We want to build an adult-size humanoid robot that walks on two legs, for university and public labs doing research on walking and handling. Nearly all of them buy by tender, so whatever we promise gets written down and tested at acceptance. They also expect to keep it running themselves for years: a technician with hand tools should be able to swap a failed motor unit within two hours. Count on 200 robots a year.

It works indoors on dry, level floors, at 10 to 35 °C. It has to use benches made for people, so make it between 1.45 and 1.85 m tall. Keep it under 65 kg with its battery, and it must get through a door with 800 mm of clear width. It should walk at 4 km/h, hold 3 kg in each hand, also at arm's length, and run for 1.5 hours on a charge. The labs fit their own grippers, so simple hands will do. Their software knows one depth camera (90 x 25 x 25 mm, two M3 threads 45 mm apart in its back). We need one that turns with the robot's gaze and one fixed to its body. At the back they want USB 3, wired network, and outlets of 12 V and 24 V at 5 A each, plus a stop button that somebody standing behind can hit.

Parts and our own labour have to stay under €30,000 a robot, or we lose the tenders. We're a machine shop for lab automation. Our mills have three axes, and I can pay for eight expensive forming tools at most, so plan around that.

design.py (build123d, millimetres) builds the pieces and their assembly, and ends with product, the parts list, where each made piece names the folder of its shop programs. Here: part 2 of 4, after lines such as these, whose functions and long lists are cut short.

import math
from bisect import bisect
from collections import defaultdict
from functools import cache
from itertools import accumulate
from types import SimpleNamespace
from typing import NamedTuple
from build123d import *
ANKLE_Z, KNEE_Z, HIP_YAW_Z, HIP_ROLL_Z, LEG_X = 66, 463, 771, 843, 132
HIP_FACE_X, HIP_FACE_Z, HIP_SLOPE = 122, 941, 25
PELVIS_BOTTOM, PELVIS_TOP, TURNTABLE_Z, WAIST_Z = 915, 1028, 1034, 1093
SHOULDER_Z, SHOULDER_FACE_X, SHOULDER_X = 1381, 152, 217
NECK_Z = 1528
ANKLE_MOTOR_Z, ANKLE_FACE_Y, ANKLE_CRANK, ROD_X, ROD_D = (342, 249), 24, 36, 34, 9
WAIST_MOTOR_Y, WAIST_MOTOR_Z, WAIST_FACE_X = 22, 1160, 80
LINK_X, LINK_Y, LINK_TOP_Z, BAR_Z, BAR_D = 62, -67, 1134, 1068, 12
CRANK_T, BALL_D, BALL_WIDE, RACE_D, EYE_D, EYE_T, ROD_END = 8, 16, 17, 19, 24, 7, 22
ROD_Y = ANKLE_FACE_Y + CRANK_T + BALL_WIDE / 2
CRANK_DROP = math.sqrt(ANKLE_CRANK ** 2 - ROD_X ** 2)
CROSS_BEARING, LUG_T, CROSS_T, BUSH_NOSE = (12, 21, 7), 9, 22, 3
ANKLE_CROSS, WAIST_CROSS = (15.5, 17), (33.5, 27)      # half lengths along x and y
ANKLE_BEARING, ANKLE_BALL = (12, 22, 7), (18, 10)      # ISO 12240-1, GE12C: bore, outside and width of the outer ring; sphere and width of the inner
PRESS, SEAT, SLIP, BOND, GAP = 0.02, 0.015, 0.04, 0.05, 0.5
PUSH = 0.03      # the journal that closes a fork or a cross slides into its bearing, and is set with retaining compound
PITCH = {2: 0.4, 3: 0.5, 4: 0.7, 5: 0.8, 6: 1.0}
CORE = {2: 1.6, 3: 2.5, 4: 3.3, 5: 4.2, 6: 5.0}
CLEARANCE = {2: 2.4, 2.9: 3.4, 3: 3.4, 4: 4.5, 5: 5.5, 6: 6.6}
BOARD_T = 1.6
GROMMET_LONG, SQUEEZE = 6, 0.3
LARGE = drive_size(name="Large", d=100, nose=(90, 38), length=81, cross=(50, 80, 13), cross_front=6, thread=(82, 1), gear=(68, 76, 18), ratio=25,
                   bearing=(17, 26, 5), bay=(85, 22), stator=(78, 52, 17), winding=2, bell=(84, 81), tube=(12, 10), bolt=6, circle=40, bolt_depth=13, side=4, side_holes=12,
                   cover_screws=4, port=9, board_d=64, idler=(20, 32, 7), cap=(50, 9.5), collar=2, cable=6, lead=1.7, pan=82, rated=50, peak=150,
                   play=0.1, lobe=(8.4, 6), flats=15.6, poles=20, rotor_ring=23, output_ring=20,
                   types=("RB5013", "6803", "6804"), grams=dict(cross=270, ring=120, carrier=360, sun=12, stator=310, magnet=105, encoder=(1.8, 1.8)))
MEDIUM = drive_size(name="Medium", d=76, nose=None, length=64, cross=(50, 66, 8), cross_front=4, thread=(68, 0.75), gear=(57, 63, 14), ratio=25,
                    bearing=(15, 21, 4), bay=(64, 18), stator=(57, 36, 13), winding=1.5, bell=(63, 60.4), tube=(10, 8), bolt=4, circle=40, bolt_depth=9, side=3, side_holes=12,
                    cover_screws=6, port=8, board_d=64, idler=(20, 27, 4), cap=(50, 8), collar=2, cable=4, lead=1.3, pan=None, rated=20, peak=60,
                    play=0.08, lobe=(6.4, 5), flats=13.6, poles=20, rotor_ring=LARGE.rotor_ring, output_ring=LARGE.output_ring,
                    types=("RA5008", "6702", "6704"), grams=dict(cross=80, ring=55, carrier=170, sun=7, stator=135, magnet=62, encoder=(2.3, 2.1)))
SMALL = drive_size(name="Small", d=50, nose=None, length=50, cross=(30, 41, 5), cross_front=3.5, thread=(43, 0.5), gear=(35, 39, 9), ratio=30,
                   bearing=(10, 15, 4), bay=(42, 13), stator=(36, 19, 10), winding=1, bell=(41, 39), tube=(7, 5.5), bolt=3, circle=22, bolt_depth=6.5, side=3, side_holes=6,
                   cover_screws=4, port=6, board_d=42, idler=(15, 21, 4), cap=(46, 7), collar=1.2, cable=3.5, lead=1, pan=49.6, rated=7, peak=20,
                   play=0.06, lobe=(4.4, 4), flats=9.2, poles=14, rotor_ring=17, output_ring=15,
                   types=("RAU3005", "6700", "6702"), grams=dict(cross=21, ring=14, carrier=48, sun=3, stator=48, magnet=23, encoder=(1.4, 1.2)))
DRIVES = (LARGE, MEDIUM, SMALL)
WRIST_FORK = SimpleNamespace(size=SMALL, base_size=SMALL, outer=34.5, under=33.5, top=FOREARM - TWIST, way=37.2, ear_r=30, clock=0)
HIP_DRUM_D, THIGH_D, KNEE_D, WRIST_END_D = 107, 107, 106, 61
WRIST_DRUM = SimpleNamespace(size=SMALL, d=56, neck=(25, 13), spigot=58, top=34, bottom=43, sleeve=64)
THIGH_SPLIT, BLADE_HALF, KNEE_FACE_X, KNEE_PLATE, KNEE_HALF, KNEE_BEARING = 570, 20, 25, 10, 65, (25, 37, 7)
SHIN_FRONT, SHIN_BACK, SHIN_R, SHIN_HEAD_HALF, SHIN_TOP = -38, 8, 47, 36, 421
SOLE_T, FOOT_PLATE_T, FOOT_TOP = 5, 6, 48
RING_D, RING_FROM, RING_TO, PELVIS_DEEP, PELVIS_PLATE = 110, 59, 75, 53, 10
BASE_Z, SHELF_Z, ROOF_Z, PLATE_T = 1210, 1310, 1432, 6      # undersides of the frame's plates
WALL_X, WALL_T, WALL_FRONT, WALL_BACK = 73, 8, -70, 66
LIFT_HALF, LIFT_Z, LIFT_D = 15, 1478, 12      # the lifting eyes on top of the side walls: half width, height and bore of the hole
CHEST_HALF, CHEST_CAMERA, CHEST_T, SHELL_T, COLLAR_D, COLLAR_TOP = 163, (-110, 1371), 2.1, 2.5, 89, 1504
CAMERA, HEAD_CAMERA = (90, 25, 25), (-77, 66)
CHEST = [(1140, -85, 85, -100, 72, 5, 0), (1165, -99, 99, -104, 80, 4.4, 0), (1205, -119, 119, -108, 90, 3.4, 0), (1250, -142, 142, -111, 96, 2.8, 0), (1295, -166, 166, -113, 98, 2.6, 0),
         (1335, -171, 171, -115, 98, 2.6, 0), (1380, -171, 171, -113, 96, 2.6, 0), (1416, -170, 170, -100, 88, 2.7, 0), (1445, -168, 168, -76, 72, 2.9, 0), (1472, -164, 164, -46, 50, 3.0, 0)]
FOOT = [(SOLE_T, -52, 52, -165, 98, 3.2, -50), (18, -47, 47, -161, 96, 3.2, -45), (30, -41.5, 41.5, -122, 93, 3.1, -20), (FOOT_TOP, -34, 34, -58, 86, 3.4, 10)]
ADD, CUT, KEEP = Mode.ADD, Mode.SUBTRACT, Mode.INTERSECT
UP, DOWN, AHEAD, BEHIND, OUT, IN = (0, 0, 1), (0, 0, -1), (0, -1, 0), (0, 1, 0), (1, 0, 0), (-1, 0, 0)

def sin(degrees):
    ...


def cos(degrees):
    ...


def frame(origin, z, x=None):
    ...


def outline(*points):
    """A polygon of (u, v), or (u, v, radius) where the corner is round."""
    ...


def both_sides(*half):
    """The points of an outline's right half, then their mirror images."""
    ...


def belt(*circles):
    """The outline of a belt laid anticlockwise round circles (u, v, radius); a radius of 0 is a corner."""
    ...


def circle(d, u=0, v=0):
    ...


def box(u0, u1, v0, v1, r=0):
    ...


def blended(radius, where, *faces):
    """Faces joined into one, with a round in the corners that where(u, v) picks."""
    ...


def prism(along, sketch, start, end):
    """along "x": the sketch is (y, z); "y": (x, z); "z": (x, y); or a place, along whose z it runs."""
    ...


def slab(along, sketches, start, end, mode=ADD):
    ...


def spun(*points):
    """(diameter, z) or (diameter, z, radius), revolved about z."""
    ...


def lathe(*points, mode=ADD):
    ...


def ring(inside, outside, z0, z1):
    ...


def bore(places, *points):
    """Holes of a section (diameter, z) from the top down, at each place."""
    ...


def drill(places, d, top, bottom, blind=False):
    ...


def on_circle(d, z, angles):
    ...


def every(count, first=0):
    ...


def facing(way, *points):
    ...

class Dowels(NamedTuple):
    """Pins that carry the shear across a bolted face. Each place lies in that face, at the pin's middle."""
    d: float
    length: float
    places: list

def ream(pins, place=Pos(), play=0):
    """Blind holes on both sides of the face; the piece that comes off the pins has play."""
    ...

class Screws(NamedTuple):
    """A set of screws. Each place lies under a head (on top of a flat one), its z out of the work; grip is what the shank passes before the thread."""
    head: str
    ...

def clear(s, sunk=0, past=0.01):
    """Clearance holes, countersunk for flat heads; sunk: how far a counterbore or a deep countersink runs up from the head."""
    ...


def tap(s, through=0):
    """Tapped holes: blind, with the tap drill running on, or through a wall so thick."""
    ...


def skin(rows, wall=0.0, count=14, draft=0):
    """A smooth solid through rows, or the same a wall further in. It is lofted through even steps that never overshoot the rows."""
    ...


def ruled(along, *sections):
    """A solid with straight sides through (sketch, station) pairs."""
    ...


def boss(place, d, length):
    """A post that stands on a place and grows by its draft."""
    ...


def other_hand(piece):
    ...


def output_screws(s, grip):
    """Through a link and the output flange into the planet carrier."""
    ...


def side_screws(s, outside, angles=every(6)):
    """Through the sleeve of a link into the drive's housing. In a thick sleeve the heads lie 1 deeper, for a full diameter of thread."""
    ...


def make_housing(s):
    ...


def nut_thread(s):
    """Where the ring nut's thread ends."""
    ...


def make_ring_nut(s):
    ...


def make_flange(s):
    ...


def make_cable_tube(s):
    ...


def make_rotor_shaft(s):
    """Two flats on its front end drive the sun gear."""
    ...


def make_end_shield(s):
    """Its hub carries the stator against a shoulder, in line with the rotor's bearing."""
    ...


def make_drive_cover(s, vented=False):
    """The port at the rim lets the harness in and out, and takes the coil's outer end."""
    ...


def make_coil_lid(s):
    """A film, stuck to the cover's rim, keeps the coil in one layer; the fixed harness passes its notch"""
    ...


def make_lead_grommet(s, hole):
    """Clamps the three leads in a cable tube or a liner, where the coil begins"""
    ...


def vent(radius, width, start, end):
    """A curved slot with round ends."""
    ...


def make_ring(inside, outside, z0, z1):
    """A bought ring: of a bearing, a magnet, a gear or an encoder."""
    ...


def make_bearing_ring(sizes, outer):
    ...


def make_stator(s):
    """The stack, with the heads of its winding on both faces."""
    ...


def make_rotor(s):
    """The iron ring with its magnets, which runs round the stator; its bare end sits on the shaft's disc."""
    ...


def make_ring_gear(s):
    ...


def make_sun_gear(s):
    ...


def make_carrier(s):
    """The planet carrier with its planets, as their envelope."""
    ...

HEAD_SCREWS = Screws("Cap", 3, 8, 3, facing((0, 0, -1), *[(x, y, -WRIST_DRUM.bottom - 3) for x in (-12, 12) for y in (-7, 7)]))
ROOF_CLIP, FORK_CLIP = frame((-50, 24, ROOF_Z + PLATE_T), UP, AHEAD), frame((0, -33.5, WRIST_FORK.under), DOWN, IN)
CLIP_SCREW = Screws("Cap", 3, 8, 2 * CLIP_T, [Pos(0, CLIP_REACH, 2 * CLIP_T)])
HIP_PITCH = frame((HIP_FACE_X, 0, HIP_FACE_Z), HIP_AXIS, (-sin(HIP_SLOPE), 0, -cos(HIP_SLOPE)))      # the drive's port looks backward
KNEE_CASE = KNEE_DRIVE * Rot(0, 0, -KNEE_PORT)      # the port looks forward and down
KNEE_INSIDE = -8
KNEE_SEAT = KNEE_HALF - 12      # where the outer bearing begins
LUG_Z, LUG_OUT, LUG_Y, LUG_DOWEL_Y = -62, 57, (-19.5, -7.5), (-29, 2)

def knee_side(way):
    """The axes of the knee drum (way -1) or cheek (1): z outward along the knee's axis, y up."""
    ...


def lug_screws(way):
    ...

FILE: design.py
def lug_dowels(way):
    return Dowels(8, 20, facing((way, 0, 0), *[(way * SHIN_HEAD_HALF, y, LUG_Z) for y in LUG_DOWEL_Y]))


KNEE_SIDE_SCREWS = side_screws(LARGE, KNEE_D, (30, 180, 240, 300, 330)).moved(KNEE_CASE)


def make_knee_blank(way):
    lug, start = 149.5, SHIN_HEAD_HALF if way > 0 else 1 - KNEE_INSIDE
    room = ([(58, KNEE_SEAT), (94, KNEE_SEAT - 1), (99, start + 12), (99, start)] if way > 0 else [(77, KNEE_HALF - 3.5), (LARGE.d, 54.5), (LARGE.d, start)])
    seat = [(0, KNEE_HALF - 3), (KNEE_BEARING[1] - 4, KNEE_HALF - 3), (KNEE_BEARING[1] - 4, KNEE_SEAT + KNEE_BEARING[2]), (KNEE_BEARING[1] - PRESS, KNEE_SEAT + KNEE_BEARING[2]), (KNEE_BEARING[1] - PRESS, KNEE_SEAT)] if way > 0 else [(0, KNEE_HALF - 3.5)]
    with BuildPart() as part:
        lathe((0, KNEE_HALF), *seat, *room, (lug, start), (lug, LUG_OUT), (KNEE_D - 1, LUG_OUT), (72, KNEE_HALF))
    return part.part


def make_knee_side(way):
    """The drum that holds the knee drive (way -1), or the cheek that carries the thigh's hub (1); each has a lug for the shin."""
    blank, r = make_knee_blank(way), KNEE_D / 2
    lug = belt((0, 0, r), *sorted((way * y, LUG_Z, 7) for y in LUG_DOWEL_Y))
    with BuildPart() as part:
        add(blank)
        add(prism("z", lug, SHIN_HEAD_HALF, KNEE_HALF + 1) + prism("z", circle(KNEE_D), 0, SHIN_HEAD_HALF), mode=KEEP)
        clear(lug_screws(way).seen_from(knee_side(way)), sunk=12)
        ream(lug_dowels(way), knee_side(way).inverse(), SLIP)
        if way < 0:
            clear(KNEE_SIDE_SCREWS.seen_from(knee_side(way)), past=1)
            slab(knee_side(way).inverse() * KNEE_CASE, box(-4.2, 4.2, 38, 70, 4.1), -LARGE.length - 20, -LARGE.back - 1.4, CUT)      # the harness leaves here
    return part.part


def ankle_drive(k):
    """The upper (0) and lower (1) ankle drive, seen from the ankle: outputs backward, ports toward the other leg."""
    return frame((0, ANKLE_FACE_Y, ANKLE_MOTOR_Z[k] - ANKLE_Z), (0, 1, 0), (0, 0, -1))


def ankle_drive_screws(k):
    return side_screws(MEDIUM, 2 * SHIN_R, (90, 270, 120, 240) if k == 0 else (90, 270, 60, 300)).moved(ankle_drive(k))


SHIN_COVER_SCREWS = Screws("Flat", 3, 8, 3, facing((0, -1, 0), (-35, SHIN_FRONT - 3, sum(ANKLE_MOTOR_Z) / 2 - ANKLE_Z), (-29, SHIN_FRONT - 3, 392 - ANKLE_Z)))


STRUT_TOP, STRIP = 134, (23, 84, 1.5)      # the guard strip on the front strut: wide, long, thick
STRUT_LEAN = math.degrees(math.atan2(-SHIN_FRONT, STRUT_TOP) - math.asin(13.5 / math.hypot(SHIN_FRONT, STRUT_TOP)))
STRIP_AT = Pos(0, SHIN_FRONT, STRUT_TOP) * Rot(90 + STRUT_LEAN, 0, 0) * Pos(0, -57, 0)
STRIP_SCREWS = Screws("Button", 3, 6, STRIP[2], [Pos(x, y, STRIP[2]) for x in (-7.5, 7.5) for y in (-34, 34)])


def make_shin_strip():
    wide, long, thick = STRIP
    with BuildPart() as part:
        slab("z", box(-wide / 2, wide / 2, -long / 2, long / 2, 3), 0, thick)
        clear(STRIP_SCREWS)
    return part.part


def cross_seat(places, reach, sizes=CROSS_BEARING):
    """Seats for the bearings of a cross, bored from outside into lugs that begin so far from its centre."""
    _, outside, wide = sizes
    bore(places, (outside - PRESS, reach + LUG_T + 3), (outside - PRESS, reach + LUG_T - wide), (outside - 3, reach + LUG_T - wide), (outside - 3, reach - 0.2))


def make_shin():
    """One piece from knee to ankle; its origin is the ankle's centre."""
    upper, lower = (z - ANKLE_Z for z in ANKLE_MOTOR_Z)
    knee, top, inner = KNEE_Z - ANKLE_Z, SHIN_TOP - ANKLE_Z, ANKLE_CROSS[0] + GAP
    outer = inner + LUG_T
    beam = outline(*both_sides((outer, -20), (outer, 33, 14), (12, 47, 14), (12, 122, 40), (33, lower - 28), (SHIN_HEAD_HALF, upper), (SHIN_HEAD_HALF, top, 4)))
    front = blended(12, lambda x, z: abs(x) > 20 and (lower - 45 < z < lower - 28 or upper + 20 < z < upper + 40), beam, belt((0, lower, SHIN_R), (0, upper, SHIN_R)))
    side = belt((0, 0, 13.5), (SHIN_BACK + 3, 40, 0), (SHIN_BACK, STRUT_TOP, 0), (SHIN_BACK + 0.01, top + 1, 0), (SHIN_FRONT, top + 1, 0), (SHIN_FRONT, STRUT_TOP, 0))
    with BuildPart() as part:
        slab("y", front, -50, 20)
        slab("x", side, -50, 50, KEEP)
        slab("x", circle(KNEE_D + 2, 0, knee), -50, 50, CUT)
        slab("y", box(-inner, inner, -40, 31, 10), -50, 50, CUT)
        slab("x", outline((2, 44, 4.2), (1, 120, 4.2), (-27, 120, 4.2), (-11, 44, 4.2)), -50, 50, CUT)      # window between the struts
        slab("y", [circle(MEDIUM.d, 0, z) for z in (upper, lower)], -50, 50, CUT)
        slab("y", [outline(*[(way * x, (upper + lower) / 2 + z, 4.2) for x, z in ((13, 0), (43, -29), (43, 29))]) for way in (1, -1)], SHIN_FRONT + 9, 50, CUT)      # lightening pockets
        slab("y", box(-16, 16, upper + 43, knee - 58, 4.2), SHIN_FRONT + 5, 50, CUT)
        cross_seat(facing((1, 0, 0), (0, 0, 0)) + facing((-1, 0, 0), (0, 0, 0)), inner, ANKLE_BEARING)
        tap(STRIP_SCREWS.moved(STRIP_AT), through=11)
        for k in (0, 1):
            clear(ankle_drive_screws(k), past=1)
        for way in (1, -1):
            tap(lug_screws(way).moved(Pos(0, 0, knee)))
            ream(lug_dowels(way), Pos(0, 0, knee))
            tap(SHIN_COVER_SCREWS if way > 0 else SHIN_COVER_SCREWS._replace(places=[flipped(p) for p in SHIN_COVER_SCREWS.places]))
    return part.part


def flipped(place):
    """The mirror image of a place in the middle plane; a piece that is even about its own x lies there as its mirror image."""
    plane = Plane(place)
    return frame((-plane.origin.X, plane.origin.Y, plane.origin.Z), (-plane.z_dir.X, plane.z_dir.Y, plane.z_dir.Z), (plane.x_dir.X, -plane.x_dir.Y, -plane.x_dir.Z))


def make_shin_cover():
    """Hides the ports of both ankle drives and the cable between them."""
    upper, lower = (z - ANKLE_Z for z in ANKLE_MOTOR_Z)
    lobe = lambda z: ((-30, z - 29), (-17, z - 14, 3), (-17, z + 14, 3), (-30, z + 29))
    with BuildPart() as part:
        slab("y", outline((-38, lower - 27), *lobe(lower), *lobe(upper), (-23, upper + 42), (-23, upper + 56, 3), (-35, upper + 56), (-35, upper + 31), (-46, upper + 10, 20), (-46, lower - 10, 20)), SHIN_FRONT - 7, SHIN_FRONT)
        slab("y", [circle(MEDIUM.d + 1, 0, z) for z in (upper, lower)], SHIN_FRONT - 2.6, 0, CUT)
        slab("y", [outline((-44.6, lower - 6), (-20, lower - 6), (-20, lower + 8), (-39.8, lower + 22), (-39.8, upper - 22), (-20, upper - 8), (-20, upper + 10), (-35.5, upper + 28), (-35.5, upper + 34), (-47, upper + 34), (-47, upper + 8), (-44.6, upper + 8))], SHIN_FRONT - 5.8, 0, CUT)
        slab("y", [circle(7.5, p.position.X, p.position.Z) for p in SHIN_COVER_SCREWS.places], SHIN_FRONT - 8, SHIN_FRONT - 3, CUT)
        clear(SHIN_COVER_SCREWS)
    return part.part


def crank_screws():
    return output_screws(MEDIUM, CRANK_T - 4.2)


def make_crank(long, boss=0):
    """Its arm lies along +y; a boss sets its end back toward the drive."""
    with BuildPart() as part:
        slab("z", belt((0, 0, 26), (0, long, 8.5)), 0, CRANK_T)
        if boss:
            slab("z", belt((0, 0, 26), (0, long, 8.5)) & box(-30, 30, MEDIUM.d / 2 + 4, long + 10), -boss, 0)
            slab("z", box(-30, 30, MEDIUM.d / 2 + 14, long + 10), 1, CRANK_T + 1, CUT)
        slab("z", circle(24), -1, CRANK_T + 1, CUT)
        clear(crank_screws(), sunk=5)
        drill([Pos(0, long, 0)], 6, CRANK_T + 1, -boss - 1)
    return part.part


def rod_length(k):
    return ANKLE_MOTOR_Z[k] - CRANK_DROP - ANKLE_Z


ROD_START = ROD_END + 3.2      # past the rod end's shank and its lock nut


def make_rod(k):
    long = rod_length(k) - 2 * ROD_START
    with BuildPart() as part:
        ring(0, ROD_D, 0, long)
        tap(Screws("Cap", 6, 12, 0, [Pos(0, 0, long), Rot(180, 0, 0)]))
    return part.part


def make_ball():
    """The inner ring of a spherical bearing, with necks for a wide swing; its axis is z."""
    neck = 9
    with BuildPart() as part:
        Sphere(BALL_D / 2)
        ring(0, neck, -BALL_WIDE / 2, BALL_WIDE / 2)
        drill([Pos(0, 0, 0)], 6.1, BALL_WIDE, -BALL_WIDE)
    return part.part


def make_race(rod_end=False):
    """The outer ring of a spherical bearing, or a rod end with its shank toward -y."""
    with BuildPart() as part:
        ring(0, EYE_D if rod_end else RACE_D + PRESS, -3, 3)
        if rod_end:
            slab("y", circle(5.9), -ROD_END, -EYE_D / 2 + 1.5)
            slab("y", circle(6), -ROD_START - 11, -EYE_D / 2 - 1)
        Sphere(BALL_D / 2 + 0.03, mode=CUT)
    return part.part


def make_nut(d, flats, high):
    with BuildPart() as part:
        slab("z", outline(*[(flats / 2 / cos(30) * cos(a), flats / 2 / cos(30) * sin(a)) for a in every(6)]), 0, high)
        drill([Pos(0, 0, 0)], d, high + 1, -1)
    return part.part


# ---------------------------------------------------------------- crosses and foot

def cross_arms(half):
    """The four arms of a cross: a place on the end of each, looking out."""
    return [frame((way * half[0], 0, 0), (way, 0, 0)) for way in (1, -1)] + [frame((0, way * half[1], 0), (0, way, 0)) for way in (1, -1)]


BUSH_LONG = GAP + LUG_T
ANKLE_BUSH_LONG = BUSH_LONG + (ANKLE_BALL[1] - ANKLE_BEARING[2]) / 2


def bush_screw(long, length):
    return Screws("Button", 6, length, long + 1.5 + BUSH_NOSE, [Pos(0, 0, long + 1.5)])


def make_ankle_bearing_ring(outer):
    """The rings of a spherical plain bearing; the outer one stands on z = 0."""
    (hole, outside, wide), (ball, long) = ANKLE_BEARING, ANKLE_BALL
    with BuildPart() as part:
        if outer:
            ring(0, outside, 0, wide)
        else:
            ring(hole, outside, (wide - long) / 2, (wide + long) / 2)
        with Locations((0, 0, wide / 2)):
            Sphere(ball / 2 + 0.03 * outer, mode=CUT if outer else KEEP)
    return part.part


def make_bush(long=BUSH_LONG):
    """The journal of one arm of a cross."""
    d = CROSS_BEARING[0] - PUSH
    with BuildPart() as part:
        lathe((CLEARANCE[6], -BUSH_NOSE), (d - 0.6, -BUSH_NOSE), (d, -BUSH_NOSE + 0.3), (d, long), (d + 3.5, long), (d + 3.5, long + 1.5), (CLEARANCE[6], long + 1.5))
    return part.part


def make_cross(half):
    (x, y), arm = half, CROSS_T / 2
    plan = box(-x, x, -y, y, 6) if half is ANKLE_CROSS else outline(*both_sides((arm, -y), (arm, -arm, 6.5), (x, -arm), (x, arm), (arm, arm, 6.5), (arm, y)))
    with BuildPart() as part:
        slab("z", plan, -arm + 1, arm - 1)
        for end, long in zip(cross_arms(half), (x, x, y, y)):
            thread = [(6, -long)] if half is ANKLE_CROSS else [(6, -13.5), (CORE[6], -13.5), (CORE[6], -long)]
            bore([end], (CROSS_BEARING[0], 1), (CROSS_BEARING[0], -BUSH_NOSE), (6, -BUSH_NOSE), *thread)
        drill([Pos(0, 0, 0)], 7.5 if half is ANKLE_CROSS else 13, arm, -arm)
    return part.part


FOOT_DECK = SOLE_T + FOOT_PLATE_T
CLEVIS_SCREWS = Screws("Flat", 4, 14, FOOT_PLATE_T, facing((0, 0, -1), *[(x, y, SOLE_T) for x in (-17, 17) for y in (-22, 8, 40)]))
FOOT_COVER_SCREWS = Screws("Tapping", 2.9, 9.5, 3, facing((0, 0, -1), *[(x, y, FOOT_DECK - 3) for x, y in ((-22, -90), (22, -90), (0, 76))]))
HEEL_HALF = ROD_X - BALL_WIDE / 2


def make_clevis():
    """Carries the foot's roll bearings, and the two heel posts that the rods push on; its origin is the ankle's centre."""
    inner, deck = ANKLE_CROSS[1] + GAP, FOOT_DECK - ANKLE_Z
    outer, floor, post = inner + LUG_T, deck + 14, 7
    with BuildPart() as part:
        slab("z", box(-HEEL_HALF, HEEL_HALF, -outer - 2, ROD_Y + post), deck, floor)
        for way in (1, -1):
            slab("y", belt((0, 0, 13.5), (-13.5, floor, 0), (13.5, floor, 0)), *sorted((way * inner, way * outer)))
            slab("x", belt((ROD_Y, 0, post), (ROD_Y - post, floor, 0), (ROD_Y + post, floor, 0)), *sorted((way * 14.5, way * HEEL_HALF)))
            drill(facing((way, 0, 0), (way * HEEL_HALF, ROD_Y, 0)), 6, 1, 13.5 - HEEL_HALF)
        cross_seat(facing((0, 1, 0), (0, 0, 0)) + facing((0, -1, 0), (0, 0, 0)), inner, ANKLE_BEARING)
        tap(CLEVIS_SCREWS.moved(Pos(0, 0, -ANKLE_Z)))
    return part.part


def footprint(inset):
    (_, _, half, toe, heel, _, _) = FOOT[0]
    return outline(*both_sides((half - 20 - inset * 0.6, toe + inset + 2, 20), (half - inset, toe + 62, 90), (half - inset - 1, 10, 200), (half - 13 - inset, heel - inset - 3, 28)))


def make_foot_plate():
    with BuildPart() as part:
        slab("z", footprint(8), SOLE_T, FOOT_DECK)
        slab("z", box(-22, 22, -138, -102, 8.5), 0, FOOT_TOP, CUT)      # lightening
        clear(CLEVIS_SCREWS)
        clear(FOOT_COVER_SCREWS, sunk=4)
    return part.part


def make_sole():
    with BuildPart() as part:
        slab("z", footprint(0), 0, SOLE_T)
        slab("z", [circle(10, p.position.X, p.position.Y) for p in CLEVIS_SCREWS.places + FOOT_COVER_SCREWS.places], -1, SOLE_T + 1, CUT)      # the screws come out through it
    return part.part


def foot_room(inset):
    """What lies so far inside the foot cover's outer face, and on below it."""
    return skin([(FOOT[0][0] - 1, *FOOT[0][1:]), *FOOT[1:]], inset, 7) & prism("z", box(-60, 60, -170, 110), 0, FOOT_TOP - inset)


def make_foot_cover():
    with BuildPart() as part:
        add(skin(FOOT, count=7))
        add(foot_room(SHELL_T), mode=CUT)
        add([boss(Pos(p.position.X, p.position.Y, FOOT_DECK), 5.8, 40) & foot_room(1) for p in FOOT_COVER_SCREWS.places])
        slab("z", box(-29, 29, -34, 56, 7), FOOT_DECK, FOOT_TOP + 1, CUT)
        tap(FOOT_COVER_SCREWS)
    return part.part


# ---------------------------------------------------------------- pelvis and waist

WAIST_YAW = frame((0, 0, TURNTABLE_Z), (0, 0, 1), (1, 0, 0))
RING_SCREWS = side_screws(LARGE, RING_D, (60, 90, 120, 240, 270, 300)).moved(HIP_PITCH)
WAIST_SLEEVE_SCREWS = Screws("Flat", 4, 12, 5, on_circle(93, PELVIS_TOP + 5 - TURNTABLE_Z, every(6)))
PANEL_SCREWS = (Screws("Flat", 3, 8, SHELL_T, facing((0, -1, 0), *[(x, -PELVIS_DEEP - SHELL_T, PELVIS_TOP - 5) for x in (-46, 46)])),
                Screws("Cap", 4, 8, SHELL_T, facing((0, 0, -1), *[(x, -13, PELVIS_BOTTOM + 3 - SHELL_T) for x in (-19, 19)])))


JUNCTION, KEEL_TOP = (28, 40, 14), PELVIS_BOTTOM + 11
JUNCTION_SCREWS = Screws("Flat", 3, 12, 8, facing((0, 0, -1), *[(x, 0, KEEL_TOP - 8) for x in (-8, 8)]))


def make_junction():
    wide, deep, high = JUNCTION
    with BuildPart() as part:
        slab("z", box(-wide / 2, wide / 2, -deep / 2, deep / 2, 2), KEEL_TOP, KEEL_TOP + high)
        drill(JUNCTION_SCREWS.places, 3, -7, -14)
    return part.part


def hip_edge(depth, z):
    """How far from the middle a plane square to the hip's axis, so deep behind its output face, passes a height."""
    return HIP_FACE_X + ((z - HIP_FACE_Z) * sin(HIP_SLOPE) - depth) / cos(HIP_SLOPE)


def make_pelvis():
    """A V-shaped frame: two rings for the hip drives between a top plate and a keel."""
    under, bottom, lug, keel = PELVIS_TOP - PELVIS_PLATE, PELVIS_BOTTOM + 3, 44, 22
    front = outline(*both_sides((hip_edge(RING_FROM, bottom), bottom), (hip_edge(RING_FROM, under - 4), under - 4), (hip_edge(RING_FROM, under - 4), PELVIS_TOP, 6)))
    window = outline(*both_sides((hip_edge(RING_TO, bottom + 8), bottom + 8, 8.5), (hip_edge(RING_TO, under), under, 6.5)))
    plate = blended(10, lambda u, v: math.hypot(u, v) < RING_D / 2 + 0.01 and min(abs(abs(v) - lug), abs(abs(v) - keel)) < 0.01, circle(RING_D), box(-80, 0, -lug, lug), box(0, 70, -keel, keel))
    side = prism(HIP_PITCH, plate, -RING_TO, -RING_FROM)
    with BuildPart() as part:
        add([side, side.mirror(Plane.YZ)])
        slab("z", outline(*both_sides((54, -PELVIS_DEEP), (62, -lug, 12), (95, -lug), (95, lug), (62, lug, 12), (54, PELVIS_DEEP))), under - 14, PELVIS_TOP)
        slab("z", box(-60, 60, -keel, keel), bottom, bottom + 16)
        slab("y", front.cut(window).faces()[0], -60, 60, KEEP)
        for mirror_ in (lambda p: p, flipped):
            drill([mirror_(HIP_PITCH)], LARGE.d, -RING_FROM + 1, -LARGE.length - 1)
            clear(RING_SCREWS._replace(places=[mirror_(p) for p in RING_SCREWS.places]), past=1)
        slab("z", circle(82), under - 15, PELVIS_TOP + 1, CUT)
        tap(WAIST_SLEEVE_SCREWS.moved(WAIST_YAW), through=PELVIS_PLATE)
        clear(JUNCTION_SCREWS)
        for turn in (0, 180):
            tap(PANEL_SCREWS[0].moved(Rot(0, 0, turn)))
            tap(PANEL_SCREWS[1].moved(Rot(0, 0, turn)), through=8)
    return part.part


def make_pelvis_panel():
    """Closes the pelvis at the front, and again at the back; a Y-shaped groove parts it into three fields."""
    under, bottom = PELVIS_TOP - PELVIS_PLATE, PELVIS_BOTTOM + 3
    bulge = lambda inset: outline((-PELVIS_DEEP - SHELL_T + inset, PELVIS_TOP + inset), (-PELVIS_DEEP - SHELL_T + inset, bottom - SHELL_T + inset, 42 - inset), (-5 + inset, bottom - SHELL_T + inset), (-5 + inset, PELVIS_TOP + inset))
    edge = outline(*both_sides((hip_edge(RING_TO + 0.6, bottom + 9), bottom - 5), (hip_edge(RING_TO + 0.6, bottom + 9), bottom + 9), (hip_edge(RING_TO + 0.6, under - 14), under - 14), (62, under - 1), (54, under - 1), (54, PELVIS_TOP)))
    groove = outline(*both_sides((2.5, 924), (2.5, 960), (15, 961, 4), (39, 1017), (33, 1017), (12, 966, 4), (0, 966)))
    with BuildPart() as part:
        slab("x", bulge(0), -80, 80)
        slab("y", edge, -60, 0, KEEP)
        add(prism("y", groove, -60, -20) - prism("x", bulge(1.2), -80, 80), mode=CUT)
        add(prism("y", box(-70, 70, under - 1.6, under - 0.2), -60, -20) - prism("x", bulge(1), -80, 80), mode=CUT)
        slab("x", bulge(SHELL_T), -80, 80, CUT)
        slab("z", box(-30, 30, -22, -5), bottom - SHELL_T, bottom)
        slab("x", box(-22.3, 0, bottom, bottom + 12), -80, 80, CUT)
        for screws in PANEL_SCREWS:
            clear(screws)
    return part.part


def make_waist_sleeve():
    s, top = MEDIUM, PELVIS_TOP - TURNTABLE_Z
    with BuildPart() as part:
        lathe((s.d + 1, -1), (103, -1), (104, -1.5), (104, top), (82 - SLIP, top), (82 - SLIP, -s.band - 5), (81, -s.band - 5.5), (s.d, -s.band - 5.5), (s.d, -1.5))
        clear(WAIST_SLEEVE_SCREWS)
        clear(side_screws(s, 82 - SLIP), past=1)
    return part.part


TURNTABLE_SCREWS = output_screws(MEDIUM, 9)
LUG_FACE = WAIST_CROSS[1] + GAP + LUG_T
HOLDER_SCREWS = Screws("Cap", 5, 20, 11, facing((0, -1, 0), *[(x, -LUG_FACE - 11, 17.5) for x in (-6.5, 6.5)]))
HOLDER_HALF, HOLDER_DOWELS = 22, Dowels(6, 14, facing(AHEAD, *[(x, -LUG_FACE, 17.5) for x in (-16, 16)]))


def make_turntable_blank():
    with BuildPart() as part:
        lathe((0, 0), (101, 0), (102, 0.5), (102, 7), (96, 11), (86, 11), (86, WAIST_Z - TURNTABLE_Z + 20), (0, WAIST_Z - TURNTABLE_Z + 20))
    return part.part


def make_turntable():
    blank, centre, inner = make_turntable_blank(), WAIST_Z - TURNTABLE_Z, WAIST_CROSS[1] + GAP
    front = outline(*both_sides((60, 0), (60, 11), (38, 11, 8.5), (19.5, 23, 8.5), (19.5, centre + 19.5, 19.5)))
    with BuildPart() as part:
        add(blank)
        slab("y", front, -60, 60, KEEP)
        slab("x", box(-inner, inner, 22, 120, 6.5), -60, 60, CUT)
        slab("z", [box(-60, 60, LUG_FACE, 60), box(-60, 60, -60, -LUG_FACE)], 11, 120, CUT)
        cross_seat(facing((0, 1, 0), (0, 0, centre)) + facing((0, -1, 0), (0, 0, centre)), inner)
        clear(TURNTABLE_SCREWS, sunk=25)
        drill([Pos(0, 0, 0)], 13, 30, -1)
        tap(HOLDER_SCREWS)
        ream(HOLDER_DOWELS)
    return part.part


def make_bar_holder():
    bar = (LINK_Y, BAR_Z - TURNTABLE_Z)
    leg = blended(4.2, lambda y, z: math.dist((y, z), bar) < 10.01 and y > LINK_Y - 5 and z < bar[1] + 9.9, circle(20, *bar), outline((LINK_Y, 26.5), (-LUG_FACE - 11, 26.5, 4.2), (-LUG_FACE - 11, 11), (-LUG_FACE, 11), (-LUG_FACE, 39), (LINK_Y, 39)))
    with BuildPart() as part:
        slab("x", leg, -HOLDER_HALF, HOLDER_HALF)
        slab("x", circle(20, *bar), -34, 34)
        slab("x", circle(BAR_D + 2 * BOND, *bar), -35, 35, CUT)
        clear(HOLDER_SCREWS)
        drill(HOLDER_DOWELS.places, HOLDER_DOWELS.d + SLIP, HOLDER_SCREWS.grip + 0.01, -0.01)
    return part.part


BAR_HALF = LINK_X - BALL_WIDE / 2


def make_waist_bar():
    with BuildPart() as part:
        lathe((0, -BAR_HALF), (BAR_D - 0.8, -BAR_HALF), (BAR_D, -BAR_HALF + 0.4), (BAR_D, BAR_HALF - 0.4), (BAR_D - 0.8, BAR_HALF), (0, BAR_HALF))
        tap(Screws("Cap", 6, 9, 0, [Pos(0, 0, BAR_HALF), Rot(180, 0, 0) * Pos(0, 0, BAR_HALF)]))
    return part.part


def make_waist_link():
    long = LINK_TOP_Z - BAR_Z
    with BuildPart() as part:
        slab("z", blended(9, lambda x, y: abs(abs(x) - 5.5) < 0.01, circle(EYE_D + 1), circle(EYE_D + 1, 0, long), box(-5.5, 5.5, 0, long)), -EYE_T / 2, EYE_T / 2)
        slab("z", [circle(RACE_D, 0, y) for y in (0, long)], -EYE_T, EYE_T, CUT)
    return part.part


WAIST_DRIVE = frame((WAIST_FACE_X, WAIST_MOTOR_Y, WAIST_MOTOR_Z - WAIST_Z), (1, 0, 0), (0, 1, 0))      # seen from the waist cross; the port looks up
BRACKET_X = WAIST_CROSS[0] + GAP
WAIST_DRIVE_SCREWS = side_screws(MEDIUM, 83, (0, 180, 240, 300)).moved(WAIST_DRIVE)
BRACKET_SCREWS = Screws("Flat", 4, 14, PLATE_T, facing((0, 0, 1), *[(BRACKET_X + LUG_T / 2, y, BASE_Z + PLATE_T - WAIST_Z) for y in (-36, -22, -8, 56)]))


def make_waist_bracket():
    """One leg of the trunk: pitch bearing below, waist drive above; its origin is the waist cross."""
    motor, top = (WAIST_MOTOR_Y, WAIST_MOTOR_Z - WAIST_Z), BASE_Z - WAIST_Z
    with BuildPart() as part:
        slab("x", belt((0, 0, 15), (*motor, 43), (motor[0] + 43.01, top, 0), (-44, top, 0)), BRACKET_X, BRACKET_X + LUG_T)
        slab("x", circle(83, *motor), 21, BRACKET_X)
        slab("x", circle(MEDIUM.d, *motor), 0, 60, CUT)
        cross_seat(facing((1, 0, 0), (0, 0, 0)), BRACKET_X)
        clear(WAIST_DRIVE_SCREWS, past=1)
        tap(BRACKET_SCREWS)
    return part.part


# ---------------------------------------------------------------- the trunk's frame and what it carries

WALL_MID, WALL_OUT = WALL_X + WALL_T / 2, WALL_X + WALL_T
SHOULDER_DRIVE = frame((SHOULDER_FACE_X, 0, SHOULDER_Z), (1, 0, 0), (0, -1, 0))
NECK_DRIVE = frame((0, 0, NECK_Z - WRIST_FORK.top), (0, 0, 1), (1, 0, 0))
FLOOR_SCREWS = Screws("Cap", 4, 14, PLATE_T, facing((0, 0, -1), *[(WALL_MID, y, BASE_Z) for y in (-52, 0, 52)]))
ROOF_SCREWS = Screws("Flat", 4, 14, PLATE_T, facing((0, 0, 1), *[(WALL_MID, y, ROOF_Z + PLATE_T) for y in (-40, 40)]))
SHELF_SCREWS = Screws("Cap", 3, 14, WALL_T, facing((1, 0, 0), *[(WALL_OUT, y, SHELF_Z + PLATE_T / 2) for y in (-50, 50)]))
SHELL_SCREWS = {way: Screws("Cap", 4, 12, 4, facing((0, way, 0), *[(WALL_MID, edge + 4 * way, z) for z in heights])) for way, edge, heights in ((-1, WALL_FRONT, (1290, 1370)), (1, WALL_BACK, (1326, 1396)))}
COMPUTER = (30, 104, 82, 8)      # thick, long, high, feet
COMPUTER_SCREWS = Screws("Cap", 3, 14, WALL_T, facing((1, 0, 0), *[(WALL_OUT, y, SHOULDER_Z + z) for y in (-47, 47) for z in (-35, 35)]))
COLLAR_SCREWS = Screws("Cap", 3, 10, 4, facing((0, 0, 1), *[(62, y, ROOF_Z + PLATE_T + 4) for y in (-24, 24)]))
POWER_BOARD, POWER_AT, SPACER = (80, 84), (0, 0, SHELF_Z + PLATE_T + 6), 6
POWER_SCREWS = Screws("Cap", 3, 12, BOARD_T + SPACER, facing((0, 0, 1), *[(x, y, POWER_AT[2] + BOARD_T) for x in (-35, 35) for y in (-37, 37)]))
POST_Y, POST_T = CHEST_CAMERA[0] + CAMERA[1], 8
POST_SCREWS = Screws("Flat", 3, 12, PLATE_T, facing((0, 0, -1), *[(x, POST_Y + 4, SHELF_Z) for x in (-20, 20)]))
BATTERY = (144, (-48, 97), SHELF_Z - BASE_Z - PLATE_T - GAP)      # wide, from and to in y, high: base plate, walls and shelf guide it
BATTERY_SCREW = Screws("Cap", 3, 10, 4, facing((0, 1, 0), (0, 74 + 4, BASE_Z + PLATE_T / 2)))
# Small bought units on the plates: middle, size, and the height of the plate's top
UNITS = {"Inertial unit": ((-37, -62), (36, 24, 16), BASE_Z + PLATE_T), "Battery socket": ((38, -59), (38, 22, 24), BASE_Z + PLATE_T), "Port module": ((0, 74), (120, 36, 24), SHELF_Z + PLATE_T)}


def paired(screws):
    return screws._replace(places=screws.places + [flipped(p) for p in screws.places])

def unit_screws(name):
    (x, y), (wide, _, _), z = UNITS[name]
    return Screws("Flat", 3, 12, PLATE_T, facing((0, 0, -1), *[(x + way * (wide / 2 - 6), min(y, 61), z - PLATE_T) for way in (1, -1)]))


def camera_screws(y, z, grip):
    return Screws("Cap", 3, grip + 3, grip, facing((0, 1, 0), *[(x, y + CAMERA[1] + grip, z) for x in (-22.5, 22.5)]))      # RealSense D435: two M3, 45 apart, 3 deep at most


def foot_screws(s, back):
    """Through the flange of a sleeve that stands on a plate, so far behind the drive's output face."""
    return Screws("Cap", s.bolt, 12 if s is MEDIUM else 10, 5, on_circle(s.d + 17, -back + 5, every(6 if s is MEDIUM else 4, 0 if s is MEDIUM else 45)))


SHOULDER_BACK, NECK_BACK = SHOULDER_FACE_X - WALL_OUT, NECK_Z - WRIST_FORK.top - ROOF_Z - PLATE_T


def make_standing_sleeve(s, back):
    outside = s.d + 6
    with BuildPart() as part:
        lathe((s.d + 1, -1), (outside - 1, -1), (outside, -1.5), (outside, -back + 5), (s.d + 26, -back + 5), (s.d + 26, -back), (s.d, -back), (s.d, -1.5))
        clear(foot_screws(s, back))
        clear(side_screws(s, outside, every(6) if s is MEDIUM else every(3)), past=1)
    return part.part


def duct(grow=0):
    """The opening in the base plate for the harnesses of waist and legs."""
    return box(-17 - grow, 17 + grow, -68 - grow, -45 + grow, 8.5 + grow)


def make_grommet():
    with BuildPart() as part:
        slab("z", duct(-BOND), BASE_Z, BASE_Z + PLATE_T - GAP)
        slab("z", duct(2.5), BASE_Z - 1.5, BASE_Z)
        slab("z", duct(-1.5), BASE_Z - 2, SHELF_Z, CUT)
    return part.part


def make_base_plate():
    with BuildPart() as part:
        slab("z", outline(*both_sides((52, -83), (WALL_OUT, -62), (WALL_OUT, 60), (60, 74))), BASE_Z, BASE_Z + PLATE_T)
        slab("z", [box(-27, 27, -38, 58, 8.5), duct(), box(49, 68, -44, 50, 8.5), box(-68, -49, -44, 50, 8.5)], BASE_Z - 1, ROOF_Z, CUT)
        for screws in (paired(BRACKET_SCREWS.moved(Pos(0, 0, WAIST_Z))), paired(FLOOR_SCREWS), unit_screws("Inertial unit"), unit_screws("Battery socket")):
            clear(screws)
        tap(BATTERY_SCREW)
    return part.part


def make_side_wall():
    """The left wall; turned about, it would not fit the right, so that is its mirror image."""
    bottom = BASE_Z + PLATE_T
    with BuildPart() as part:
        slab("x", outline((-60, bottom), (60, bottom), (WALL_BACK, bottom + 30), (WALL_BACK, ROOF_Z - 30), (52, ROOF_Z), (LIFT_HALF, ROOF_Z, 3), (LIFT_HALF, LIFT_Z + 12, 10), (-LIFT_HALF, LIFT_Z + 12, 10), (-LIFT_HALF, ROOF_Z, 3), (-52, ROOF_Z), (WALL_FRONT, ROOF_Z - 30), (WALL_FRONT, bottom + 30)), WALL_X, WALL_OUT)
        slab("x", [circle(74, 0, SHOULDER_Z), circle(LIFT_D, 0, LIFT_Z), outline((-50, bottom + 16, 8.5), (34, bottom + 16, 8.5), (-50, SHELF_Z - 18, 8.5)), outline((50, SHELF_Z - 8, 8.5), (-42, SHELF_Z - 8, 8.5), (50, bottom + 18, 8.5))], 0, 100, CUT)
        for screws in (FLOOR_SCREWS, ROOF_SCREWS, *SHELL_SCREWS.values()):
            tap(screws)
        tap(foot_screws(MEDIUM, SHOULDER_BACK).moved(SHOULDER_DRIVE), through=WALL_T)
        clear(SHELF_SCREWS)
        clear(COMPUTER_SCREWS)
    return part.part


def make_shelf():
    with BuildPart() as part:
        slab("z", outline(*both_sides((32, POST_Y), (WALL_X, -62), (WALL_X, WALL_BACK))), SHELF_Z, SHELF_Z + PLATE_T)
        slab("z", [box(-28, 28, -72, 46, 8.5), box(43, 66, -42, 42, 8.5), box(-66, -43, -42, 42, 8.5)], BASE_Z, ROOF_Z, CUT)
        tap(paired(SHELF_SCREWS))
        tap(POWER_SCREWS, through=PLATE_T)
        clear(POST_SCREWS)
        clear(unit_screws("Port module"))
    return part.part


def make_roof_plate():
    with BuildPart() as part:
        slab("z", box(-WALL_OUT, WALL_OUT, -50, 50, 5), ROOF_Z, ROOF_Z + PLATE_T)
        slab("z", circle(SMALL.d + 2), BASE_Z, NECK_Z, CUT)
        slab("z", [box(*sorted((way * (WALL_X - GAP), way * 100)), -LIFT_HALF - 6, LIFT_HALF + 6, 4.2) for way in (1, -1)], BASE_Z, NECK_Z, CUT)      # for the lifting eyes
        clear(paired(ROOF_SCREWS))
        tap(paired(COLLAR_SCREWS), through=PLATE_T)
        tap(foot_screws(SMALL, NECK_BACK).moved(NECK_DRIVE), through=PLATE_T)
        tap(CLIP_SCREW.moved(ROOF_CLIP), through=PLATE_T)
    return part.part


def make_camera_post():
    with BuildPart() as part:
        slab("y", box(-29, 29, SHELF_Z + PLATE_T, CHEST_CAMERA[1] + 8), POST_Y, POST_Y + POST_T)
        slab("y", box(-14, 14, SHELF_Z + 16, CHEST_CAMERA[1] - 4, 8.5), -120, 0, CUT)
        clear(camera_screws(*CHEST_CAMERA, POST_T - 1), sunk=2)
        tap(POST_SCREWS)
    return part.part


def make_camera():
    """Its face is y = 0."""
    wide, deep, high = CAMERA
    with BuildPart() as part:
        slab("y", belt((-(wide - high) / 2, 0, high / 2), ((wide - high) / 2, 0, high / 2)), 0, deep)
        slab("y", [circle(d, x, 0) for x, d in ((-32, 10), (-11, 15), (20, 10), (35, 6))], -1, 1.2, CUT)
        drill(camera_screws(0, 0, 0).places, 3, 1, -4)
    return part.part


def make_computer():
    """A cased computer with its heat sink, on the left wall."""
    thick, long, high, feet = COMPUTER
    face = WALL_X - feet - thick
    with BuildPart() as part:
        slab("x", box(-long / 2, long / 2, SHOULDER_Z - high / 2, SHOULDER_Z + high / 2, 4), face, WALL_X - feet)
        slab("x", [circle(8, p.position.Y, p.position.Z) for p in COMPUTER_SCREWS.places], WALL_X - feet, WALL_X)
        slab("x", [box(-long, long, SHOULDER_Z + z - 2, SHOULDER_Z + z + 2) for z in range(-32, 33, 8)], face - 1, face + 10, CUT)
        drill(COMPUTER_SCREWS.places, 3, -WALL_T + 1, -WALL_T - 7)
    return part.part


def make_unit(name):
    (x, y), (wide, deep, high), z = UNITS[name]
    with BuildPart() as part:
        slab("z", box(x - wide / 2, x + wide / 2, y - deep / 2, y + deep / 2, 2), z, z + high)
        drill(unit_screws(name).places, 3, -PLATE_T + 1, -PLATE_T - 7)
        if name == "Port module":      # USB 3, RJ45 and four XT30 outlets
            sockets = ((-46, 13, 6), (-27, 15, 13), (-6, 10, 5.5), (10, 10, 5.5), (28, 10, 5.5), (44, 10, 5.5))
            slab("y", [box(at - w / 2, at + w / 2, z + (high - h) / 2, z + (high + h) / 2) for at, w, h in sockets], y + deep / 2 - 10, y + deep, CUT)
    return part.part


def make_battery():
    wide, (front, back), high = BATTERY
    floor = BASE_Z + PLATE_T
    with BuildPart() as part:
        slab("z", outline(*both_sides((wide / 2, front, 3), (wide / 2, back - 16, 10), (44, back, 10))), floor, floor + high)
        slab("y", box(-10, 10, BASE_Z - 3, floor + 1), 74, 78)
        slab("y", box(-36, 36, floor + 48, floor + 70, 6), back - 14, back + 1, CUT)      # grip
        slab("y", circle(14, 0, floor + 28).cut(circle(12, 0, floor + 28)).faces()[0], back - 1.5, back + 1, CUT)      # its button switches the robot on
        clear(BATTERY_SCREW, sunk=25)
    return part.part


def make_power_board():
    wide, deep = POWER_BOARD
    with BuildPart() as part:
        slab("z", box(-wide / 2, wide / 2, -deep / 2, deep / 2), 0, BOARD_T)
        drill([Pos(p.position.X, p.position.Y, 0) for p in POWER_SCREWS.places], 3.2, BOARD_T + 1, -1)
    return part.part


FAN, FAN_AT = (50, 15), (0, 78, 1376)      # the fan's outer face
FAN_SCREWS = Screws("Tapping", 2.9, 22, FAN[1], facing((0, -1, 0), *[(x, FAN_AT[1] - FAN[1], FAN_AT[2] + x) for x in (-20, 20)]))
SCOOP_AT = Pos(0, -115, 1287) * Rot(-10.5, 0, 0)      # the lower edge of the hollow in the chest
SPEAKER_AT, LIGHTS_Y, LIGHTS_Z, BUTTON_AT = SCOOP_AT * frame((0, CHEST_T, 43), BEHIND), -92, 1416, (-48, 84, 1398)


def make_fan():
    size, thick = FAN
    x, y, z = FAN_AT
    with BuildPart() as part:
        slab("y", box(-size / 2, size / 2, z - size / 2, z + size / 2, 4), y - thick, y)
        slab("y", [vent(17, 12, a + 25, a + 95).translate((0, z, 0)) for a in every(3)], 0, 100, CUT)
        clear(FAN_SCREWS)
    return part.part


def make_stop_button():
    with BuildPart() as part:
        lathe((0, 11), (20, 11, 4), (22, 5), (14, 5), (14, 2), (20, 2), (20, 0), (16, 0), (16, -22), (0, -22))
    return part.part


# ---------------------------------------------------------------- the trunk's shells

def chest_skin(inset):
    """It runs on below the shell, the more the further in it lies."""
    return skin([(CHEST[0][0] - 2 * inset, *CHEST[0][1:]), *CHEST[1:]], inset, draft=2)


def chest_front_view(inset):
    """The shoulders' slope and the flat sides, with draft to the front and the back."""
    view = lambda i: outline(*both_sides((CHEST_HALF - i, 1100), (CHEST_HALF - i, 1437 - i), (150 - i / 2, 1440 - i), (141 - i / 2, 1450 - 1.1 * i), (60, 1469 - 1.1 * i)))
    return ruled("y", (view(inset + 2.6), -130), (view(inset), 0), (view(inset + 2.6), 130))


def scoop(inset):
    """The hollow in the chest for camera and grille; it is deepest under the camera and runs out below."""
    shape = lambda grow: outline(*both_sides((30 + grow, 1287 - grow, 5), (47 + grow, 1354, 8), (42 + grow, 1359 + grow / 2, 3)))
    return ruled("y", (shape(14 + inset), -16), (shape(inset), inset)).moved(SCOOP_AT * Pos(0, 0, -1287))


@cache
def chest(inset):
    """What lies so far inside the lattice frame's outer face."""
    return (chest_skin(STEP + inset) & chest_front_view(inset)) - scoop(inset)


def collar_block(grow):
    view = lambda g: outline(*both_sides((62 + g, 1400 - g, 20 + g), (75 + g, 1452, 40), (76 + g, 1520)))
    return (ruled("y", (view(grow + 2.6), -130), (view(grow), 0), (view(grow + 2.6), 130))
            & prism("x", outline((-130, 1390), (0, 1390), (20, 1434 - grow), (130, 1431 - grow), (130, 1530), (-130, 1530)), -100, 100))


STEP = 1.4      # the breastplate stands so far proud of the lattice frame
LATTICE = [((129, 1348), (147, 1359), (149, 1339)), ((118, 1343), (146, 1333), (119, 1317)), ((114, 1334), (114, 1312), (100, 1301)), ((98, 1297), (103, 1297), (76, 1218)),
           ((148, 1306), (151, 1285), (137, 1278)), ((143, 1304), (131, 1295), (118, 1269), (131, 1275)), ((124, 1258), (141, 1274), (137, 1262)), ((111, 1262), (120, 1250), (95, 1205))]
ARCH = ((-130, 1147), (-84, 1148, 4), (-79, 1164, 12), (-18, 1206, 40), (0, 1209), (50, 1207, 25), (72, 1170, 12), (130, 1169))      # over the cranks
ARMHOLE_D, SEAM = 92, 0.15


@cache
def chest_shell():
    """The whole shell, before it is parted into front, back and collar."""
    plate = outline(*both_sides((64, 1162, 16), (79, 1215), (95, 1300, 60), (118, 1346, 40), (149, 1364), (144, 1428, 8), (74, 1444), (74, 1480)))
    rib = outline((73.5, 1180), (79, 1180), (104, 1280, 80), (124, 1308, 30), (156, 1320), (155, 1329), (118, 1316, 35), (98, 1286, 90))
    proud = [prism("y", plate, -130, -20), prism("y", rib, -130, -20), prism("y", rib.mirror(Plane.YZ), -130, -20)]
    with BuildPart() as part:
        add(chest_skin(STEP) & chest_front_view(0))
        for field in proud:
            add(chest_skin(0) & (field & chest_front_view(0.01)))
        add(scoop(0), mode=CUT)
        add(chest(CHEST_T), mode=CUT)
        slab("x", outline((-130, 1100), *ARCH, (130, 1100)), -200, 200, CUT)
        windows = [outline(*[(way * x, z, 1.2) for x, z in corners]) for corners in LATTICE for way in (1, -1)]
        slab("y", windows, -130, -14, CUT)
        slab("y", windows, 14, 130, CUT)
        slab("x", circle(ARMHOLE_D, 0, SHOULDER_Z), 145, 200, CUT)
        slab("x", circle(ARMHOLE_D, 0, SHOULDER_Z), -200, -145, CUT)
        slab("z", [box(*sorted((way * (WALL_X - 1), way * (WALL_OUT + 1))), -LIFT_HALF - 1, LIFT_HALF + 1, 1.5) for way in (1, -1)], ROOF_Z + 8, COLLAR_TOP, CUT)      # for the lifting eyes
    return part.part


def shell_bosses(screws):
    """Hollow posts from a shell to the side walls."""
    add([boss(p * Pos(0, 0, -screws.grip), 11.5, 70) & chest(CHEST_T / 2) for p in screws.places])
    bore(screws.places, (10.4, 70), (8, 0), (CLEARANCE[screws.d], 0), (CLEARANCE[screws.d], -screws.grip - 0.01))


def make_front_shell():
    shell, (wide, _, high) = chest_shell(), CAMERA
    rows = [(1342 - 4 * k, 39 - 1.9 * k) for k in range(7)]
    grille = [circle(2.3, x, z) for k, (z, half) in enumerate(rows) for x in range(-40 + 2 * (k % 2), 41, 4) if abs(x) <= half and abs(abs(x) - 19 - 1.9 * k) > 1.9]
    with BuildPart() as part:
        add(shell)
        slab("z", box(-200, 200, -130, -SEAM), 1100, 1520, KEEP)
        add(collar_block(0.3), mode=CUT)
        shell_bosses(paired(SHELL_SCREWS[-1]))
        slab("y", belt((-(wide - high) / 2, CHEST_CAMERA[1], high / 2 + 0.4), ((wide - high) / 2, CHEST_CAMERA[1], high / 2 + 0.4)), -130, -80, CUT)
        slab("y", grille, -130, -90, CUT)
    return part.part


def make_back_shell():
    shell, floor = chest_shell(), BASE_Z + PLATE_T
    (_, _), (ports, _, high), shelf = UNITS["Port module"]
    button = frame(BUTTON_AT, BEHIND)
    with BuildPart() as part:
        add(shell)
        slab("z", box(-200, 200, SEAM, 130), 1100, 1520, KEEP)
        add(collar_block(0.3), mode=CUT)
        shell_bosses(paired(SHELL_SCREWS[1]))
        add([boss(frame((p.position.X, FAN_AT[1], p.position.Z), BEHIND), 6, 30) & chest(CHEST_T / 2) for p in FAN_SCREWS.places])
        add(boss(button * Pos(0, 0, -SHELL_T), 27, 25) & chest(CHEST_T / 2))
        slab("y", [box(-BATTERY[0] / 2 - 0.5, BATTERY[0] / 2 + 0.5, floor - 0.5, floor + BATTERY[2] + 0.5), box(-11, 11, BASE_Z - 4, floor), box(-ports / 2 - 0.5, ports / 2 + 0.5, shelf - 0.5, shelf + high + 0.5)], 50, 130, CUT)
        slab("y", [box(-14, 14, FAN_AT[2] + z - 1.5, FAN_AT[2] + z + 1.5) for z in range(-18, 19, 6)], FAN_AT[1], 130, CUT)
        bore([button], (23.8, 20), (23, 0), (16.2, 0), (16.2, -10))
        tap(FAN_SCREWS)
    return part.part


def collar_bore(wall, top=COLLAR_TOP + 1):
    return spun((0, 1455), (COLLAR_D + 8.6 - 2 * wall, 1455), (COLLAR_D - 2 * wall, top), (0, top))


def make_collar(drilled=True):
    shell, screws, foot = chest_shell(), paired(COLLAR_SCREWS), 1467.5
    pad = outline((-110, LIGHTS_Z - 2.5), (LIGHTS_Y, LIGHTS_Z - 2.5), (LIGHTS_Y, LIGHTS_Z + 2.5), (LIGHTS_Y + 0.3, LIGHTS_Z + 12), (-110, LIGHTS_Z + 12))
    with BuildPart() as part:
        add(shell)
        add(collar_block(0), mode=KEEP)
        add(spun((0, foot - 12), (113, foot - 12), (112, foot + 1.8), (COLLAR_D + 6, foot + 1.8, 9), (COLLAR_D, COLLAR_TOP), (0, COLLAR_TOP)) - chest(CHEST_T / 2))
        add(collar_bore(1.9), mode=CUT)
        add([boss(p * Pos(0, 0, -screws.grip), 10, foot - ROOF_Z - PLATE_T) for p in screws.places])
        add(prism("x", pad, -26, 26) & chest(CHEST_T / 2))
        bore(screws.places, (7.6, 35), (6.2, 0), (CLEARANCE[3], 0), (CLEARANCE[3], -screws.grip - 0.01))
        if drilled:
            slab("y", [circle(3.1, x, LIGHTS_Z) for x in LIGHTS_X], -130, -60, CUT)
    return part.part


LIGHTS_X = (-20, -10, 0, 10, 20)


def make_light_bar():
    """Five status lamps on a strip; its origin is the middle lamp's foot."""
    with BuildPart() as part:
        slab("y", box(-25, 25, -2, 2), 0, 1.6)
        slab("y", [circle(3, x, 0) for x in LIGHTS_X], -8, 0)
    return part.part


# ---------------------------------------------------------------- head: its origin is the neck's pitch axis

HEAD_FRONT, HEAD_BACK, HEAD_HALF, HEAD_LOW, HEAD_HIGH, TRIM_T, HEAD_WALL = -82, 70, 96, 20, 122, 2.3, 5
USB_SLOT = (-19, 36)      # the camera's lead and its USB-C plug pass the dome here
CROWN_SCREWS = Screws("Tapping", 2.9, 9.5, TRIM_T + 0.1, facing(BEHIND, *[(x, HEAD_BACK, 104) for x in (-40, 40)]))      # the crown is the head's service lid


@cache
def head(inset):
    def rim(x, z):
        x, low, high = HEAD_HALF - inset - x, HEAD_LOW + inset + z, HEAD_HIGH - inset - z
        return outline(*both_sides((x - 2, low, 30 - inset), (x, high - 19, 12 - inset), (x - 19, high, 12 - inset)))

    return ruled("y", (rim(13, 5), HEAD_FRONT + inset), (rim(0, 0), HEAD_FRONT + 20 + inset / 3), (rim(0, 0), 28), (rim(16, 9), HEAD_BACK - inset))


def trim(field, front, back):
    with BuildPart() as part:
        add(head(0) - head(TRIM_T))
        slab("y", field, front, back, KEEP)
    return part.part


def make_head_shell():
    (y, z), (wide, deep, high), deck = HEAD_CAMERA, CAMERA, WRIST_DRUM.bottom
    eye = lambda r: belt((-(wide - high) / 2, z, r), ((wide - high) / 2, z, r))
    neck = box(-45, 45, -44, 44, 8)
    with BuildPart() as part:
        add(head(TRIM_T + 0.1))
        add(head(TRIM_T + 0.1 + SHELL_T), mode=CUT)
        slab("z", box(-47.5, 47.5, -46.5, 46.5, 10), HEAD_LOW + 4, deck + 3)      # a dome over the neck
        slab("z", neck, 0, deck, CUT)
        slab("y", box(-30, 30, HEAD_LOW + 4, z + 7), y + deep, y + deep + HEAD_WALL)      # the camera's wall
        slab("y", eye(18), HEAD_FRONT + 0.6, HEAD_FRONT + 3)
        add(ruled("y", (eye(15.5), HEAD_FRONT), (eye(10.5), y - 0.5)), mode=CUT)
        slab("y", eye(10.5), HEAD_FRONT, y + 1, CUT)
        slab("z", box(-56, 56, y - 0.2, 52), HEAD_HIGH - 24, HEAD_HIGH, CUT)
        slab("y", [circle(6.5, p.position.X, z) for p in camera_screws(y, z, HEAD_WALL).places], 50, HEAD_BACK, CUT)      # for the driver
        clear(camera_screws(y, z, HEAD_WALL))
        clear(HEAD_SCREWS.moved(Rot(180, 0, 0)))
        slab("y", [circle(7, p.position.X, p.position.Z) for p in CROWN_SCREWS.places], HEAD_BACK - 12, HEAD_BACK - 4)
        tap(CROWN_SCREWS)
        slab(Pos(*USB_SLOT, deck), box(-7.5, 7.5, -5, 5, 3), -1, 4, CUT)
    return part.part


def make_crown():
    blank = trim(outline(*both_sides((65, 98, 10), (69, 116), (69, 130))), -100, 100)
    with BuildPart() as part:
        add(blank)
        clear(CROWN_SCREWS)
    return part.part


def make_cheek():
    return trim(outline((70, 64), (110, 71), (110, 130), (74.5, 130)), -100, 100)


def make_chin():
    return trim(outline(*both_sides((110, 10), (110, 63), (68, 59), (63, 41, 14), (0, 41))), -100, HEAD_FRONT + 14)


# ---------------------------------------------------------------- the list of pieces

makers, pieces = {}, {}
ALLOY, STRONG, PLASTIC = "aluminium 6061-T6", "aluminium 7075-T6", "PC-ABS V0"
SILVER, ANODISED, BLACK, PAINT, DARK = "aluminium", "#1c1c1e anodised", "#1c1c1e paint", "#c9cacc paint", "#1e1e20 plastic"


def made(name, maker, finish=SILVER, material=ALLOY, folder=None, **more):
    makers[name] = cache(maker)
    pieces[name] = {"folder": folder or name.lower().replace(" ", "_"), "material": material, "finish": finish, **more}


def handed(name, maker, *words):
    made("Left " + name, maker, *words)
    made("Right " + name, lambda: other_hand(makers["Left " + name]()), *words)


def bought(name, maker, what, grams=None, finish="steel", material="steel", **more):
    makers[name] = cache(maker)
    pieces[name] = {"bought": what, **({"finish": finish, "material": material, "grams": grams} if grams else {}), **more}


def bearing(name, kind, sizes, grams=None):
    grams = grams or round((sizes[1] ** 2 - sizes[0] ** 2) * sizes[2] * 0.0043, 1)
    for outer, share in ((True, 0.55), (False, 0.45)):
        bought(f"{name} {'outer' if outer else 'inner'} ring", lambda outer=outer: make_bearing_ring(sizes, outer), f"{kind} {sizes[0]}x{sizes[1]}x{sizes[2]}", round(grams * share, 1))


def grommet(name, s, hole):
    bought(name, lambda: make_lead_grommet(s, hole), f"slit grommet for a {hole:g} mm bore and three leads of {s.lead:g} mm, {GROMMET_LONG} long", round((hole ** 2 - s.bundle ** 2) * GROMMET_LONG * 0.001, 1), "black rubber", "silicone")


def threads(places, d, start, end, male=False, pitch=None):
    return [{"male": male, "d": d, "pitch": pitch or PITCH[d], "from": list((p * Pos(0, 0, start)).position), "to": list((p * Pos(0, 0, end)).position)} for p in places]


def list_gears(s):
    n, g, gear = s.gearing, s.grams, f"compound planetary reducer {s.ratio}:1, {s.gear[1]} mm, {s.peak} N m peak"
    bought(f"{n} ring gear", lambda: make_ring_gear(s), gear, g["ring"])
    bought(f"{n} planet carrier", lambda: make_carrier(s), gear, g["carrier"], threads=threads(on_circle(s.circle, 0, every(6)), s.bolt, -s.flange, -s.flange - s.bolt_depth))
    bought(f"{n} sun gear", lambda: make_sun_gear(s), gear, g["sun"])


def list_drive(s):
    n, g = s.name, s.grams
    motor = f"frameless brushless motor, outer rotor, stator {s.stator[0]} x {s.stator[2]}, {2 * s.poles} poles, 48 V, with thermistor"
    nut = lambda male: threads([Pos()], s.thread[0], -1, -nut_thread(s), male, s.thread[1])
    made(f"{n} housing", lambda: make_housing(s), threads=nut(False))
    made(f"{n} ring nut", lambda: make_ring_nut(s), threads=nut(True))
    made(f"{n} flange", lambda: make_flange(s), SILVER, STRONG)
    made(f"{n} cable tube", lambda: make_cable_tube(s))
    made(f"{n} rotor shaft", lambda: make_rotor_shaft(s), SILVER, STRONG)
    made(f"{n} end shield", lambda: make_end_shield(s))
    made(f"{n} drive cover", lambda: make_drive_cover(s))
    made(f"{n} coil lid", lambda: make_coil_lid(s), DARK, "PET")
    grommet(f"{n} tube grommet", s, s.tube[1])
    bought(f"{n} stator", lambda: make_stator(s), motor, g["stator"], "copper")
    bought(f"{n} rotor", lambda: make_rotor(s), motor, g["magnet"], "blackened steel")
    list_gears(s)
    bought(f"{n} rotor encoder ring", lambda: make_ring(s.bearing[0] + BOND, s.rotor_ring, -s.shield_back - 1.5, -s.shield_back - 0.2), f"magnetic encoder ring N35SH, {s.poles} poles on its face, {s.bearing[0]} x {s.rotor_ring}", g["encoder"][0], DARK, "NdFeB")
    bought(f"{n} output encoder ring", lambda: make_ring(s.tube[0] + BOND, s.output_ring, -s.length + 1.4, -s.length + 2.6), f"magnetic encoder ring N35SH, absolute, 2 poles on its face, {s.tube[0]:g} x {s.output_ring}", g["encoder"][1], DARK, "NdFeB")
    bearing(f"{n} output bearing", f"crossed roller bearing {s.types[0]}UU", s.cross, g["cross"])
    bearing(f"{n} rotor bearing", f"ball bearing {s.types[1]}-2RS", s.bearing)
    bearing(f"{n} idler bearing", f"ball bearing {s.types[2]}-2RS", s.idler)


for size in DRIVES:
    list_drive(size)
